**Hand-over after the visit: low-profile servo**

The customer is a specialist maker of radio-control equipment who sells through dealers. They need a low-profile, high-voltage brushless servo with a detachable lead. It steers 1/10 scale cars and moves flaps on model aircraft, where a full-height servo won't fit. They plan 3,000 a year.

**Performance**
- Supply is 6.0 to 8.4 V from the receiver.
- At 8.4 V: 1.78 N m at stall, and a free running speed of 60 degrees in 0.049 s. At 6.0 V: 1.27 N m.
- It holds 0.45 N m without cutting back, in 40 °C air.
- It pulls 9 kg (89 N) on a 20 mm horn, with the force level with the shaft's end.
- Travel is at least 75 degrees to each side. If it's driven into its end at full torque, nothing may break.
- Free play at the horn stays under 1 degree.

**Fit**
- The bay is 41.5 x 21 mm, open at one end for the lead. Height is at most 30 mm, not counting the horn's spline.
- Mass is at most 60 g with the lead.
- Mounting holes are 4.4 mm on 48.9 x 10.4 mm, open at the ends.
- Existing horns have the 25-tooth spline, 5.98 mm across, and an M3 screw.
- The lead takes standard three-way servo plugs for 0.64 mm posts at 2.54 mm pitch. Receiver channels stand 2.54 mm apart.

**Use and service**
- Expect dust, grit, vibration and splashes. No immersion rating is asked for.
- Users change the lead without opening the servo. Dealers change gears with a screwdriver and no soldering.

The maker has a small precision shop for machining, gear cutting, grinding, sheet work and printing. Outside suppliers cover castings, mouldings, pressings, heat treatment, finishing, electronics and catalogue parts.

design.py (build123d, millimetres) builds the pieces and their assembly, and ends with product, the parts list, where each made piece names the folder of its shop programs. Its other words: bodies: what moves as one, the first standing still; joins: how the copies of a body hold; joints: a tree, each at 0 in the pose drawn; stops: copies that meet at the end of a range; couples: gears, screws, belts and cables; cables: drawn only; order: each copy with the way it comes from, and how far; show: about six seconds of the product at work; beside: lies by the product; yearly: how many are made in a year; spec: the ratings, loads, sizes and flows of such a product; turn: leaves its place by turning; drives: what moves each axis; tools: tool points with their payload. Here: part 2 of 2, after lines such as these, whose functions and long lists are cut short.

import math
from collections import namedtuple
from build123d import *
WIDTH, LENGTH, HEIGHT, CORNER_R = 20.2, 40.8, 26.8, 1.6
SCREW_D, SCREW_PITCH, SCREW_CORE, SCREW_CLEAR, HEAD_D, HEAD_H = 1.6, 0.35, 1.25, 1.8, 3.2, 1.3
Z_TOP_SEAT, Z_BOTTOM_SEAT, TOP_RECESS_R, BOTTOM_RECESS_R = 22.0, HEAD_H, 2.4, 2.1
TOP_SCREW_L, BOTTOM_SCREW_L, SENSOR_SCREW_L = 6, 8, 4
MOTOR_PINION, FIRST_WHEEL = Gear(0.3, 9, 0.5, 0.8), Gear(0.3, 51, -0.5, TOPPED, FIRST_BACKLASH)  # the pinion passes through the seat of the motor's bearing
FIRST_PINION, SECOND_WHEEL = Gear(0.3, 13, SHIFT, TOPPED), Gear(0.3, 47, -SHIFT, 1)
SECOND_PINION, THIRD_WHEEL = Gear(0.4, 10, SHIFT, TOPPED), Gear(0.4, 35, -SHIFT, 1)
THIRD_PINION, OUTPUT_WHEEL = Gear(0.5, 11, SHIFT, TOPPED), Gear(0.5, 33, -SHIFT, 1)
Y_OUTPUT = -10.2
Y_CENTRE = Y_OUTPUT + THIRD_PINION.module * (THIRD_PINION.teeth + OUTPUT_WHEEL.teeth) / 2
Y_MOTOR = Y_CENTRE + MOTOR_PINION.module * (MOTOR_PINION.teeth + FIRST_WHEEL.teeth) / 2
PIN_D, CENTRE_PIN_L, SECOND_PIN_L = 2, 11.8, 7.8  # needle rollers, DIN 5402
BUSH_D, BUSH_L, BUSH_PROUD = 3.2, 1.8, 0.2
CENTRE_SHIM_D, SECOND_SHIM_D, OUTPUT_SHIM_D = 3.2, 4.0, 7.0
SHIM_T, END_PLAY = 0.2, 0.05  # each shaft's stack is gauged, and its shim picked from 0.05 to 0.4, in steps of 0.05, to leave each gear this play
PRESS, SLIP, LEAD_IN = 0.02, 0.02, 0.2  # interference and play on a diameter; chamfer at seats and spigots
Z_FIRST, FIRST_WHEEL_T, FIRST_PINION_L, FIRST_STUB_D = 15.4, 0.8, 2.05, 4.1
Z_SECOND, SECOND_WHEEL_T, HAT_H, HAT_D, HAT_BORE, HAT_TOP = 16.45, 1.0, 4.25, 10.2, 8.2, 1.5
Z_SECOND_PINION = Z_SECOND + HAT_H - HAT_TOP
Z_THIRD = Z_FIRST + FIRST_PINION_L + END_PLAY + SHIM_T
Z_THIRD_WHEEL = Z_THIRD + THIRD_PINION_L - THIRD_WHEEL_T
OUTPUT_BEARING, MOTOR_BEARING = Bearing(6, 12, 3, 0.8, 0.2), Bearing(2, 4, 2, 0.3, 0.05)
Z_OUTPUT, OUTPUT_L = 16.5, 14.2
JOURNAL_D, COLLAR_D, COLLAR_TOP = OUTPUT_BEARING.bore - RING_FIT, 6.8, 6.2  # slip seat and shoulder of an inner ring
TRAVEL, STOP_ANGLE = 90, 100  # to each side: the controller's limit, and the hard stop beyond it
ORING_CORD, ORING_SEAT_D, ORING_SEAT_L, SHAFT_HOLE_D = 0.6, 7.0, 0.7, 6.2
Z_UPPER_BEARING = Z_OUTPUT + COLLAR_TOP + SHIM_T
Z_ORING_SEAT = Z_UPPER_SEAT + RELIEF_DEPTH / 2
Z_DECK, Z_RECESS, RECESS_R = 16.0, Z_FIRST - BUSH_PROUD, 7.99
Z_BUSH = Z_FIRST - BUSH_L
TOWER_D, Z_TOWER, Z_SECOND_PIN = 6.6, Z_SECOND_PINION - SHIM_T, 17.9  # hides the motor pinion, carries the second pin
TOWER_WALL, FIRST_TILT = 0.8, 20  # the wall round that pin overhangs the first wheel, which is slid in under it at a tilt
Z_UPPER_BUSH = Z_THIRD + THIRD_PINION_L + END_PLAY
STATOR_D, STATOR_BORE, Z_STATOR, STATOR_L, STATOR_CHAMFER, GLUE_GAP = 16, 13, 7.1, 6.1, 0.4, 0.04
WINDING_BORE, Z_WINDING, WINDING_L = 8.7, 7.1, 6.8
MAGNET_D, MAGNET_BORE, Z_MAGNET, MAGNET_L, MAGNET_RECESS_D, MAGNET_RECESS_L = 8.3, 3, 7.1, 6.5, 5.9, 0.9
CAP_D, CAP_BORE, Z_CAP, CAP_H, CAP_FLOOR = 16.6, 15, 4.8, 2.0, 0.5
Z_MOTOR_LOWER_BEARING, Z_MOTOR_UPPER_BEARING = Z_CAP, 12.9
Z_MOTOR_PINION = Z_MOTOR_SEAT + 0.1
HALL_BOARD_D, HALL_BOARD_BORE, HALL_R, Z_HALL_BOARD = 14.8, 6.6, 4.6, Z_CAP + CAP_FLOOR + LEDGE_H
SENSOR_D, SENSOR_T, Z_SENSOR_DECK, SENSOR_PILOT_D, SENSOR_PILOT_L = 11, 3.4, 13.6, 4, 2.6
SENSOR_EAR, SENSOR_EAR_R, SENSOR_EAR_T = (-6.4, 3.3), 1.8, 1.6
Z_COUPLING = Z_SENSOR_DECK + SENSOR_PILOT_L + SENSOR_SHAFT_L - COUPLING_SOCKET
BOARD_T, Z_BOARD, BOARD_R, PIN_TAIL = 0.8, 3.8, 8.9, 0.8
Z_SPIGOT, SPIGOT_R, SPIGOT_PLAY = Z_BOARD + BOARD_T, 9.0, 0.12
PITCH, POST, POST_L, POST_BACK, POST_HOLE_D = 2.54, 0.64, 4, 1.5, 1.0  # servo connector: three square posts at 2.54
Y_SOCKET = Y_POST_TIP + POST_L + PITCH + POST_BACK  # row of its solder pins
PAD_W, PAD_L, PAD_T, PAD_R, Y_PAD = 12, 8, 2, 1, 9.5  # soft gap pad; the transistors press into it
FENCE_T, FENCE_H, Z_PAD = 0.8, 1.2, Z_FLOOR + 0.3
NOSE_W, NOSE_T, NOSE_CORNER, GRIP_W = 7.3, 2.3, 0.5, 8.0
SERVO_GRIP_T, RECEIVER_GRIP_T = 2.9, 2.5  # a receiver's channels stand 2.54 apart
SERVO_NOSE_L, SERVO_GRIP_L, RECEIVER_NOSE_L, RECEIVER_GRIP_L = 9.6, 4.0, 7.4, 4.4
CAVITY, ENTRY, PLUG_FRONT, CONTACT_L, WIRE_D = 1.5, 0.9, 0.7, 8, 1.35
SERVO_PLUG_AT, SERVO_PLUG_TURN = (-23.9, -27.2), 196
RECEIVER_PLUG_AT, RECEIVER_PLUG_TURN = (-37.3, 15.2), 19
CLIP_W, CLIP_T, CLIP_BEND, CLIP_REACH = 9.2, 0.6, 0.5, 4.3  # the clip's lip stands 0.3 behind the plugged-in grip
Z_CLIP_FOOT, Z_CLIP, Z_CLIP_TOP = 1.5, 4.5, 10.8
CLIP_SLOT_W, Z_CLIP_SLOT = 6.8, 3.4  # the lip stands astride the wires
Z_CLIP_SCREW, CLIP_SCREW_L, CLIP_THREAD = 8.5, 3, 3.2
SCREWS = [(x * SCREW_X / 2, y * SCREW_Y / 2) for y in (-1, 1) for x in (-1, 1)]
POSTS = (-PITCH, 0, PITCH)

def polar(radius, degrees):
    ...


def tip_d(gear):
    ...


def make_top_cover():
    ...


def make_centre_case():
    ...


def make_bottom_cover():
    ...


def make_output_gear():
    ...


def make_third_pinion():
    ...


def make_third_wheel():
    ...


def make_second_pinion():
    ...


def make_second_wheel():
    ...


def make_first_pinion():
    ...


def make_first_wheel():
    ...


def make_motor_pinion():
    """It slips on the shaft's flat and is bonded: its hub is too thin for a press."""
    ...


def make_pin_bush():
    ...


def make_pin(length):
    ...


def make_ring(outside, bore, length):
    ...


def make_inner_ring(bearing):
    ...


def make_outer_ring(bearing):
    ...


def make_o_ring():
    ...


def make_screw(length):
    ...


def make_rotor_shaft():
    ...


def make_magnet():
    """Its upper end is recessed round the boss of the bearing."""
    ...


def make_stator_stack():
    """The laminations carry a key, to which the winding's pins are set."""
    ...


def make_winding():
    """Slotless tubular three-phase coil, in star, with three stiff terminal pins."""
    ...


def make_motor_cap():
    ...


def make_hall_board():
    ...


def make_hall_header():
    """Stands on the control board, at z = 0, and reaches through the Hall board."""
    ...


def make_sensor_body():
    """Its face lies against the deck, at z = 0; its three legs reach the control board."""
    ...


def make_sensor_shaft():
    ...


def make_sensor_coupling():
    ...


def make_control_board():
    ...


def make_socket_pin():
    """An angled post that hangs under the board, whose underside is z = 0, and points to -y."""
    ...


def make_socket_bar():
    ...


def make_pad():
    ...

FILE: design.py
def plug_housing(grip_l, grip_t, nose_l, ribs):
    """The wires enter at y = 0, the nose points to +y."""
    front = Plane.XZ.offset(-grip_l - nose_l)
    with BuildPart() as plug:
        with BuildSketch(Plane.XZ):
            RectangleRounded(GRIP_W, grip_t, 0.3)
        extrude(amount=-grip_l)
        with BuildSketch(front) as nose:
            Rectangle(NOSE_W, NOSE_T)
            chamfer(nose.vertices().group_by(Axis.Y)[0], NOSE_CORNER)  # polarising corners
        extrude(amount=nose_l)
        chamfer(plug.faces().sort_by(Axis.Y)[-1].edges().sort_by(Axis.Z)[-1], LEAD_IN)
        if ribs:  # they pass under the lugs of the socket's window; the clip behind the grip locks the plug in
            with BuildSketch(Plane.YZ):
                Polygon((grip_l, -0.65), (grip_l + 4.6, -0.65), (grip_l + 3.8, -0.2), (grip_l, -0.2), align=None)
            extrude(amount=GRIP_W / 2, both=True)
        else:  # a shallow recess for the thumb
            with Locations((0, grip_l + 2.2, NOSE_T / 2)):
                Box(NOSE_W - 1, 2, 0.3, mode=Mode.SUBTRACT)
        with BuildSketch(Plane.XZ), GridLocations(PITCH, 0, 3, 1):
            Rectangle(CAVITY, CAVITY)
        extrude(amount=PLUG_FRONT - grip_l - nose_l, mode=Mode.SUBTRACT)
        with BuildSketch(front), GridLocations(PITCH, 0, 3, 1):
            Rectangle(ENTRY, ENTRY)
        extrude(amount=PLUG_FRONT, mode=Mode.SUBTRACT)
        with BuildSketch(front), GridLocations(PITCH, 0, 3, 1):
            Rectangle(CAVITY, CAVITY)
        extrude(amount=0.4, taper=45, mode=Mode.SUBTRACT)
    return plug.part


def make_servo_plug():
    return plug_housing(SERVO_GRIP_L, SERVO_GRIP_T, SERVO_NOSE_L, ribs=True)


def make_receiver_plug():
    return plug_housing(RECEIVER_GRIP_L, RECEIVER_GRIP_T, RECEIVER_NOSE_L, ribs=False)


def make_contact():
    """Female crimp contact: its mouth is at y = 0, its crimp barrel lies toward -y."""
    with BuildPart() as contact:
        with BuildSketch(Plane.XZ):
            Rectangle(CAVITY, CAVITY)
            Rectangle(POST, POST, mode=Mode.SUBTRACT)
        extrude(amount=CONTACT_L)
        with BuildSketch(Plane.XZ.offset(CONTACT_L)):
            Circle(WIRE_D / 2 + SLIP)
        extrude(amount=-2, mode=Mode.SUBTRACT)
    return contact.part


def make_lead_clip():
    """Bent over the servo plug's grip and down behind it; drawn in its place, though the lead lies beside the servo."""
    y_wall, y_lip = -LENGTH / 2, -LENGTH / 2 - CLIP_REACH
    with BuildPart() as clip:
        with BuildSketch(Plane.YZ) as bent:
            Polygon((y_wall, Z_CLIP_TOP), (y_wall - CLIP_T, Z_CLIP_TOP), (y_wall - CLIP_T, Z_CLIP + CLIP_T), (y_lip - CLIP_T, Z_CLIP + CLIP_T),
                    (y_lip - CLIP_T, Z_CLIP_FOOT), (y_lip, Z_CLIP_FOOT), (y_lip, Z_CLIP), (y_wall, Z_CLIP), align=None)
            for inside, radius in ((True, CLIP_BEND), (False, CLIP_BEND + CLIP_T)):
                fillet(bent.vertices().filter_by(lambda v: Z_CLIP - 0.01 < v.Y < Z_CLIP + CLIP_T + 0.01
                                                 and (y_lip - 0.01 < v.X < y_wall - CLIP_T + 0.01) == inside), radius)
        extrude(amount=CLIP_W / 2, both=True)
        with Locations((0, y_lip, Z_CLIP_SLOT)):
            Box(CLIP_SLOT_W, 4 * CLIP_T, Z_CLIP_SLOT, align=(Align.CENTER, Align.CENTER, Align.MAX), mode=Mode.SUBTRACT)
        with Locations((0, y_wall, Z_CLIP_SCREW)):
            Cylinder(SCREW_CLEAR / 2, 4 * CLIP_T, rotation=(90, 0, 0), mode=Mode.SUBTRACT)
    return clip.part


# ================================================================ assembly
def in_mesh(gear, turn, toward, mate):
    """How far the mate is turned when the gear is turned by turn, and the mate's axis lies in the direction toward."""
    return toward + 180 + 180 / mate.teeth - (turn - toward) * gear.teeth / mate.teeth


THIRD_TURN = in_mesh(OUTPUT_WHEEL, 0, 90, THIRD_PINION)
SECOND_TURN = in_mesh(THIRD_WHEEL, THIRD_TURN, 90, SECOND_PINION)
FIRST_TURN = in_mesh(SECOND_WHEEL, SECOND_TURN, -90, FIRST_PINION)
ROTOR_TURN = in_mesh(FIRST_WHEEL, FIRST_TURN, 90, MOTOR_PINION)
SERVO_PLUG = Location((*SERVO_PLUG_AT, SERVO_GRIP_T / 2), (0, 0, SERVO_PLUG_TURN))
RECEIVER_PLUG = Location((*RECEIVER_PLUG_AT, RECEIVER_GRIP_T / 2), (0, 0, RECEIVER_PLUG_TURN))


def on_axis(y, z, turn=0):
    return Location((0, y, z), (0, 0, turn))


def upside_down(x, y, z):
    return Location((x, y, z), (180, 0, 0))


if __name__ == "__main__":
    top_screw, bottom_screw = make_screw(TOP_SCREW_L), make_screw(BOTTOM_SCREW_L)
    bush, post, contact = make_pin_bush(), make_socket_pin(), make_contact()
    output_inner, output_outer = make_inner_ring(OUTPUT_BEARING), make_outer_ring(OUTPUT_BEARING)
    motor_inner, motor_outer = make_inner_ring(MOTOR_BEARING), make_outer_ring(MOTOR_BEARING)
    assembly = Compound(children=[
        Location() * make_centre_case(),  # Centre case-1
        Location() * make_top_cover(),  # Top cover-1
        Location() * make_bottom_cover(),  # Bottom cover-1
        *[Location((x, y, Z_TOP_SEAT)) * top_screw for x, y in SCREWS],  # Top screw
        *[upside_down(x, y, Z_BOTTOM_SEAT) * bottom_screw for x, y in SCREWS],  # Bottom screw
        on_axis(Y_OUTPUT, Z_OUTPUT) * make_output_gear(),  # Output gear-1
        on_axis(Y_OUTPUT, Z_OUTPUT + COLLAR_TOP) * make_ring(OUTPUT_SHIM_D, OUTPUT_BEARING.bore + 0.1, SHIM_T),  # Output shim-1
        *[on_axis(Y_OUTPUT, z) * output_inner for z in (Z_OUTPUT, Z_UPPER_BEARING)],  # Output bearing inner ring
        *[on_axis(Y_OUTPUT, z) * output_outer for z in (Z_OUTPUT, Z_UPPER_BEARING)],  # Output bearing outer ring
        on_axis(Y_OUTPUT, Z_ORING_SEAT + ORING_SEAT_L - ORING_CORD / 2) * make_o_ring(),  # Shaft O-ring-1
        on_axis(Y_CENTRE, Z_THIRD, THIRD_TURN) * make_third_pinion(),  # Third pinion-1
        on_axis(Y_CENTRE, Z_THIRD_WHEEL, THIRD_TURN) * make_third_wheel(),  # Third wheel-1
        on_axis(Y_MOTOR, Z_SECOND_PINION, SECOND_TURN) * make_second_pinion(),  # Second pinion-1
        on_axis(Y_MOTOR, Z_SECOND, SECOND_TURN) * make_second_wheel(),  # Second wheel-1
        on_axis(Y_CENTRE, Z_FIRST, FIRST_TURN) * make_first_pinion(),  # First pinion-1
        on_axis(Y_CENTRE, Z_FIRST, FIRST_TURN) * make_first_wheel(),  # First wheel-1
        on_axis(Y_CENTRE, Z_BUSH) * make_pin(CENTRE_PIN_L),  # Centre pin-1
        on_axis(Y_MOTOR, Z_SECOND_PIN) * make_pin(SECOND_PIN_L),  # Second pin-1
        on_axis(Y_CENTRE, Z_BUSH) * bush,  # Pin bush-1
        upside_down(0, Y_CENTRE, Z_UPPER_BUSH + BUSH_L) * bush,  # Pin bush-2
        on_axis(Y_CENTRE, Z_THIRD - SHIM_T) * make_ring(CENTRE_SHIM_D, PIN_D + 0.1, SHIM_T),  # Centre shim-1
        on_axis(Y_MOTOR, Z_TOWER) * make_ring(SECOND_SHIM_D, PIN_D + 0.1, SHIM_T),  # Second shim-1
        on_axis(Y_MOTOR, Z_STATOR) * make_stator_stack(),  # Stator stack-1
        on_axis(Y_MOTOR, Z_WINDING) * make_winding(),  # Stator winding-1
        on_axis(Y_MOTOR, Z_MAGNET) * make_magnet(),  # Rotor magnet-1
        on_axis(Y_MOTOR, Z_MOTOR_LOWER_BEARING, ROTOR_TURN) * make_rotor_shaft(),  # Rotor shaft-1
        on_axis(Y_MOTOR, Z_MOTOR_PINION, ROTOR_TURN) * make_motor_pinion(),  # Motor pinion-1
        *[on_axis(Y_MOTOR, z) * motor_inner for z in (Z_MOTOR_LOWER_BEARING, Z_MOTOR_UPPER_BEARING)],  # Motor bearing inner ring
        *[on_axis(Y_MOTOR, z) * motor_outer for z in (Z_MOTOR_LOWER_BEARING, Z_MOTOR_UPPER_BEARING)],  # Motor bearing outer ring
        on_axis(Y_MOTOR, Z_CAP) * make_motor_cap(),  # Motor cap-1
        on_axis(Y_MOTOR, Z_HALL_BOARD) * make_hall_board(),  # Hall board-1
        on_axis(Y_MOTOR, Z_SPIGOT) * make_hall_header(),  # Hall header-1
        on_axis(Y_OUTPUT, Z_SENSOR_DECK) * make_sensor_body(),  # Potentiometer body-1
        on_axis(Y_OUTPUT, Z_SENSOR_DECK) * make_sensor_shaft(),  # Potentiometer shaft-1
        upside_down(SENSOR_EAR[0], Y_OUTPUT + SENSOR_EAR[1], Z_SENSOR_DECK - SENSOR_EAR_T) * make_screw(SENSOR_SCREW_L),  # Sensor screw-1
        on_axis(Y_OUTPUT, Z_COUPLING) * make_sensor_coupling(),  # Sensor coupling-1
        on_axis(0, Z_BOARD) * make_control_board(),  # Control board-1
        *[Location((x, Y_SOCKET, Z_BOARD)) * post for x in POSTS],  # Socket pin
        on_axis(Y_SOCKET, Z_BOARD) * make_socket_bar(),  # Socket bar-1
        on_axis(Y_PAD, Z_PAD) * make_pad(),  # Insulating pad-1
        Location() * make_lead_clip(),  # Lead clip-1
        Location((0, -LENGTH / 2 - CLIP_T, Z_CLIP_SCREW), (90, 0, 0)) * make_screw(CLIP_SCREW_L),  # Clip screw-1
        SERVO_PLUG * make_servo_plug(),  # Servo plug-1
        *[SERVO_PLUG * Pos(x, SERVO_GRIP_L + SERVO_NOSE_L - PLUG_FRONT) * contact for x in POSTS],  # Servo plug contact
        RECEIVER_PLUG * make_receiver_plug(),  # Receiver plug-1
        *[RECEIVER_PLUG * Pos(x, RECEIVER_GRIP_L + RECEIVER_NOSE_L - PLUG_FRONT) * contact for x in POSTS],  # Receiver plug contact
    ])


# ================================================================ product
UP, DOWN = [0, 0, 1], [0, 0, -1]
MOTOR = "frameless slotless brushless motor 16 x 6.1, keyed stator, balanced 2-pole N42SH rotor, 8.4 V, rated 14 W, 5800 rpm/V, stall torque 11.5 mN m"
POTENTIOMETER = "servo potentiometer 11 mm, 5k linear, 220 degrees, flatted shaft 2"
SOCKET = "pin header 1x3, 2.54 mm pitch, angled, 4 mm posts, gold, 3 A continuous, 7 A peak"
SERVO_END, RECEIVER_END = (f"3-way female servo plug, 2.54 mm pitch, {kind}, with gold crimp contacts, 3 A continuous, 7 A peak" for kind in ("long nose", "short nose"))
OUTPUT_BALLS, MOTOR_BALLS = "ball bearing MR126 6 x 12 x 3", "ball bearing 672ZZ 2 x 4 x 2"
STALL_TORQUE = 1.78  # N m at 8.4 V
GEAR_STEEL, TOUGH_STEEL = "case-hardening steel 16MnCr5", "alloy steel 42CrMo4"


def made(name, material, finish, **more):
    return {name: {"folder": name.lower().replace(" ", "_"), "material": material, "finish": finish, **more}}


def bought(name, sold_as, material, finish, grams):
    return {name: {"bought": sold_as, "material": material, "finish": finish, "grams": grams}}


def copies(name, count):
    return [f"{name}-{k + 1}" for k in range(count)]


def put(names, way, travel=20):
    return {"put": [names] if isinstance(names, str) else names, "from": way, "travel": travel}


def group(name, first, *steps):
    return {"group": name, "steps": [{"put": [first] if isinstance(first, str) else first}, *steps]}


def bearing(kind, number):
    return [f"{kind} bearing inner ring-{number}", f"{kind} bearing outer ring-{number}"]


def spindle(name, y):
    return {"name": name, "type": "hinge", "on": "case", "moves": name, "at": [0, y, Z_DECK], "axis": UP}


def mesh(follows, drive, wheel, pinion, between):
    return {"follows": follows, "drive": drive, "ratio": -wheel.teeth / pinion.teeth, "between": between}


def core(k):
    """One of the lead's three cores, from its contact in the receiver plug to that in the servo plug."""
    def point(place, x, y, z=0, way=1):
        heading = (place * Pos(0, way)).position - place.position
        return ["case", list((place * Pos(x, y, z)).position), list(heading)]

    ribbon = k * WIRE_D
    return {"d": WIRE_D, "finish": "black plastic", "through": [
        point(RECEIVER_PLUG, k * PITCH, RECEIVER_GRIP_L + RECEIVER_NOSE_L - PLUG_FRONT - CONTACT_L + 1, way=-1),
        point(RECEIVER_PLUG, k * PITCH, 0, way=-1),
        point(RECEIVER_PLUG, ribbon, -10, -0.3, way=-1),
        point(SERVO_PLUG, -ribbon, -20, 0.3),
        point(SERVO_PLUG, -ribbon, -9, -0.3),
        point(SERVO_PLUG, -k * PITCH, 0),
        point(SERVO_PLUG, -k * PITCH, SERVO_GRIP_L + SERVO_NOSE_L - PLUG_FRONT - CONTACT_L + 1)]}


product = {
    "name": "Low-profile high-voltage brushless servo",
    "yearly": 3000,
    "pieces": {
        **made("Centre case", "aluminium 6061-T6", "black anodised"),
        **made("Top cover", "aluminium 6061-T6", "black anodised"),
        **made("Bottom cover", "PA6-GF30", "black plastic"),
        **made("Output gear", GEAR_STEEL, "steel"),
        **made("Third pinion", GEAR_STEEL, "steel"),
        **made("Third wheel", GEAR_STEEL, "steel"),
        **made("Second pinion", GEAR_STEEL, "steel"),
        **made("Second wheel", TOUGH_STEEL, "steel"),
        **made("First pinion", TOUGH_STEEL, "steel"),
        **made("First wheel", "aluminium 7075-T6", "aluminium"),
        **made("Motor pinion", "brass C360", "brass"),
        **made("Pin bush", "brass C360", "brass"),
        **made("Rotor shaft", "stainless steel 303", "stainless steel"),
        **made("Motor cap", "aluminium 6061-T6", "aluminium"),
        **made("Sensor coupling", "acetal (POM)", "white plastic"),
        **made("Control board", "FR4", "green"),
        **made("Hall board", "FR4", "green"),
        **made("Insulating pad", "silicone", "grey rubber"),
        **made("Lead clip", "stainless steel 304", "stainless steel"),
        "Top screw": {"bought": f"ISO7045 M1.6x{TOP_SCREW_L}", "finish": "nickel"},
        "Bottom screw": {"bought": f"ISO7045 M1.6x{BOTTOM_SCREW_L}", "finish": "nickel"},
        "Sensor screw": {"bought": f"ISO7045 M1.6x{SENSOR_SCREW_L}", "finish": "nickel"},
        "Clip screw": {"bought": f"ISO7045 M1.6x{CLIP_SCREW_L}", "finish": "nickel"},
        "Shaft O-ring": {"bought": f"ORING {OUTPUT_BEARING.bore}x{ORING_CORD}", "material": "rubber NBR"},
        **bought("Centre pin", "needle roller 2 x 11.8, hardened and ground, DIN 5402", "bearing steel 100Cr6", "steel", 0.29),
        **bought("Second pin", "needle roller 2 x 7.8, hardened and ground, DIN 5402", "bearing steel 100Cr6", "steel", 0.19),
        **bought("Centre shim", "shim washer 2.1 x 3.2 x 0.2", "spring steel", "steel", 0.007),
        **bought("Second shim", "shim washer 2.1 x 4 x 0.2", "spring steel", "steel", 0.014),
        **bought("Output shim", "shim washer 6.1 x 7 x 0.2", "spring steel", "steel", 0.015),
        **bought("Output bearing inner ring", OUTPUT_BALLS, "bearing steel 100Cr6", "steel", 0.4),
        **bought("Output bearing outer ring", OUTPUT_BALLS, "bearing steel 100Cr6", "steel", 0.85),
        **bought("Motor bearing inner ring", MOTOR_BALLS, "bearing steel 100Cr6", "steel", 0.03),
        **bought("Motor bearing outer ring", MOTOR_BALLS, "bearing steel 100Cr6", "steel", 0.06),
        **bought("Stator stack", MOTOR, "laminated silicon steel", "blackened steel", 3.3),
        **bought("Stator winding", MOTOR, "copper, potted", "copper", 2.8),
        **bought("Rotor magnet", MOTOR, "neodymium", "nickel", 2.2),
        **bought("Hall header", "pin header 1x5, 1.27 mm pitch, round pins, board to board", "brass, gold flash", "gold", 0.05),
        **bought("Potentiometer body", POTENTIOMETER, "PBT-GF30 with brass legs", "blue plastic", 0.9),
        **bought("Potentiometer shaft", POTENTIOMETER, "stainless steel 303", "steel", 0.12),
        **bought("Socket pin", SOCKET, "brass, gold flash", "gold", 0.04),
        **bought("Socket bar", SOCKET, "PBT-GF30", "black plastic", 0.06),
        **bought("Servo plug", SERVO_END, "PA6", "black plastic", 0.2),
        **bought("Servo plug contact", SERVO_END, "phosphor bronze", "gold", 0.05),
        **bought("Receiver plug", RECEIVER_END, "PA6", "black plastic", 0.18),
        **bought("Receiver plug contact", RECEIVER_END, "phosphor bronze", "gold", 0.05),
    },
    "bodies": {
        "case": ["Centre case-1"],
        "output": ["Output gear-1", "Output shim-1", "Output bearing outer ring-1", "Output bearing inner ring-2", "Sensor coupling-1", "Potentiometer shaft-1"],
        "third gear": ["Third pinion-1", "Third wheel-1"],
        "second gear": ["Second pinion-1", "Second wheel-1"],
        "first gear": ["First pinion-1", "First wheel-1"],
        "rotor": ["Rotor shaft-1", "Rotor magnet-1", "Motor pinion-1", *copies("Motor bearing inner ring", 2)],
    },
    # The ten screws get a removable threadlocker, and teeth, pins and output bearings 0.3 g of lithium grease with MoS2 (NLGI 1); neither is drawn
    "joins": [
        ["Output bearing outer ring-1", "Output gear-1", "press"],
        ["Output bearing outer ring-2", "Top cover-1", "press"],
        *[[f"{stage} wheel-1", f"{stage} pinion-1", "press"] for stage in ("First", "Second", "Third")],
        ["Pin bush-1", "Centre case-1", "press"],
        ["Pin bush-2", "Top cover-1", "press"],
        ["Stator stack-1", "Centre case-1", "glue"],
        ["Rotor magnet-1", "Rotor shaft-1", "glue"],
        ["Motor pinion-1", "Rotor shaft-1", "glue"],  # retaining compound
        *[[ring, "Rotor shaft-1", "press"] for ring in copies("Motor bearing inner ring", 2)],
        ["Motor bearing outer ring-2", "Centre case-1", "glue"],
        ["Motor bearing outer ring-1", "Motor cap-1", "glue"],  # cured under a 2 N weight, through the cap's open seat, which preloads both bearings
        ["Motor cap-1", "Centre case-1", "press"],
        ["Sensor coupling-1", "Potentiometer shaft-1", "press"],
        ["Hall board-1", "Motor cap-1", "glue"],
        ["Hall header-1", "Hall board-1", "solder"],
        *[[pin, "Socket bar-1", "press"] for pin in copies("Socket pin", 3)],
        *[[part, "Control board-1", "solder"] for part in ("Hall header-1", "Stator winding-1", "Potentiometer body-1", *copies("Socket pin", 3))],
    ],
    "joints": [
        {**spindle("output", Y_OUTPUT), "range": [-TRAVEL, TRAVEL]},  # the controller's limit, 10 degrees short of each stop; a standard pulse commands about half of it
        spindle("third gear", Y_CENTRE),
        spindle("second gear", Y_MOTOR),
        spindle("first gear", Y_CENTRE),
        spindle("rotor", Y_MOTOR),
    ],
    "stops": [{"joint": "output", "at": end, "between": ["Output gear-1", "Top cover-1"]} for end in (-STOP_ANGLE, STOP_ANGLE)],
    "couples": [
        mesh("third gear", "output", OUTPUT_WHEEL, THIRD_PINION, ["Third pinion-1", "Output gear-1"]),
        mesh("second gear", "third gear", THIRD_WHEEL, SECOND_PINION, ["Second pinion-1", "Third wheel-1"]),
        mesh("first gear", "second gear", SECOND_WHEEL, FIRST_PINION, ["First pinion-1", "Second wheel-1"]),
        mesh("rotor", "first gear", FIRST_WHEEL, MOTOR_PINION, ["Motor pinion-1", "First wheel-1"]),
    ],
    "drives": [{"joint": "output", "by": ["Stator stack-1", "Rotor magnet-1"], "rated": 0.45, "peak": STALL_TORQUE, "speed": 1224, "brake": False}],
    "tools": [{"on": "Output gear-1", "at": [0, Y_OUTPUT, Z_OUTPUT + OUTPUT_L], "payload_kg": 9}],
    # Rails: 6.0 to 8.4 V, 1.8 A at the rated torque and 7 A at stall, from the receiver through the lead's middle core to the socket; 3.3 V, 30 mA, from the control board's regulator.
    # Motor: six-transistor bridge (12 A) on the control board, whose shunt and thermistor cut a stall short, and whose thermistor keeps the case to 60 °C; the winding's three pins are soldered into it.
    # Motor current: a 5 milliohm shunt under the bridge, read by an amplifier of gain 50 on 3.3 V; 0.25 V an ampere to the converter, 1.75 V at stall.
    # Rotor position: three Hall latches on 3.3 V, through the 5-pin header to the controller's timer inputs.
    # Output angle: the potentiometer on 3.3 V, its three legs in the control board, its wiper to the 12-bit converter.
    # Command: a 1520 microsecond pulse at centre, on the lead's third core. A servo has no brake, fan or stop button: it stops when its supply is cut.
    "cables": [core(k) for k in (-1, 0, 1)],
    "beside": ["Servo plug-1", "Receiver plug-1", *copies("Servo plug contact", 3), *copies("Receiver plug contact", 3)],
    "order": [
        {"put": ["Centre case-1"]},
        put("Pin bush-1", UP),
        put(["Stator stack-1", "Stator winding-1"], DOWN),
        group("rotor", "Rotor shaft-1", put("Rotor magnet-1", UP), put(bearing("Motor", 2), UP), put(bearing("Motor", 1), DOWN), put("Motor pinion-1", UP)),
        put("@rotor", DOWN),
        group("cap", "Motor cap-1", put("Hall board-1", UP), put("Hall header-1", DOWN)),
        put("@cap", DOWN),
        put(["Potentiometer body-1", "Potentiometer shaft-1"], DOWN),
        put("Sensor screw-1", DOWN),
        group("board", "Control board-1", put(["Socket bar-1", *copies("Socket pin", 3)], DOWN)),
        put("@board", DOWN),
        group("bottom", "Bottom cover-1", put("Insulating pad-1", UP)),
        put("@bottom", DOWN),
        put(copies("Bottom screw", 4), DOWN),
        group("first", "First pinion-1", put("First wheel-1", DOWN)),
        {**put("@first", [0, *polar(1, 180 - FIRST_TILT)], 30),
         "turn": {"at": [0, Y_CENTRE + tip_d(FIRST_WHEEL) / 2, Z_FIRST + FIRST_WHEEL_T], "axis": [-1, 0, 0], "angle": FIRST_TILT}},
        put(["Centre pin-1", "Second pin-1"], UP),
        put(["Centre shim-1", "Second shim-1"], UP),
        group("second", "Second pinion-1", put("Second wheel-1", DOWN)),
        put("@second", UP),
        put("Sensor coupling-1", UP),
        group("output", "Output gear-1", put(bearing("Output", 1), DOWN)),
        put("@output", UP),
        group("third", "Third pinion-1", put("Third wheel-1", UP)),
        put("@third", UP),
        put("Output shim-1", UP),
        group("top", "Top cover-1", put("Pin bush-2", DOWN), put("Shaft O-ring-1", DOWN), put(bearing("Output", 2), DOWN)),
        put("@top", UP),
        put(copies("Top screw", 4), UP),
        put(["Servo plug-1", *copies("Servo plug contact", 3)], UP),
        put(["Receiver plug-1", *copies("Receiver plug contact", 3)], UP),
        put("Lead clip-1", [0, -1, 0]),
        put("Clip screw-1", [0, -1, 0]),
    ],
    "show": [
        {"move": {"output": 45}, "seconds": 0.8},
        {"move": {"output": -45}, "seconds": 1.0},
        {"move": {"output": TRAVEL}, "seconds": 1.4},
        {"move": {"output": -TRAVEL}, "seconds": 1.8},
        {"move": {"output": 0}, "seconds": 1.0},
    ],
    "spec": {
        "grams": 55,
        "volts": 8.4,
        "mates": [["Output gear-1", "M3"]],
        "loads": [{"joint": "output", "newton_metres": STALL_TORQUE}],
    },
}
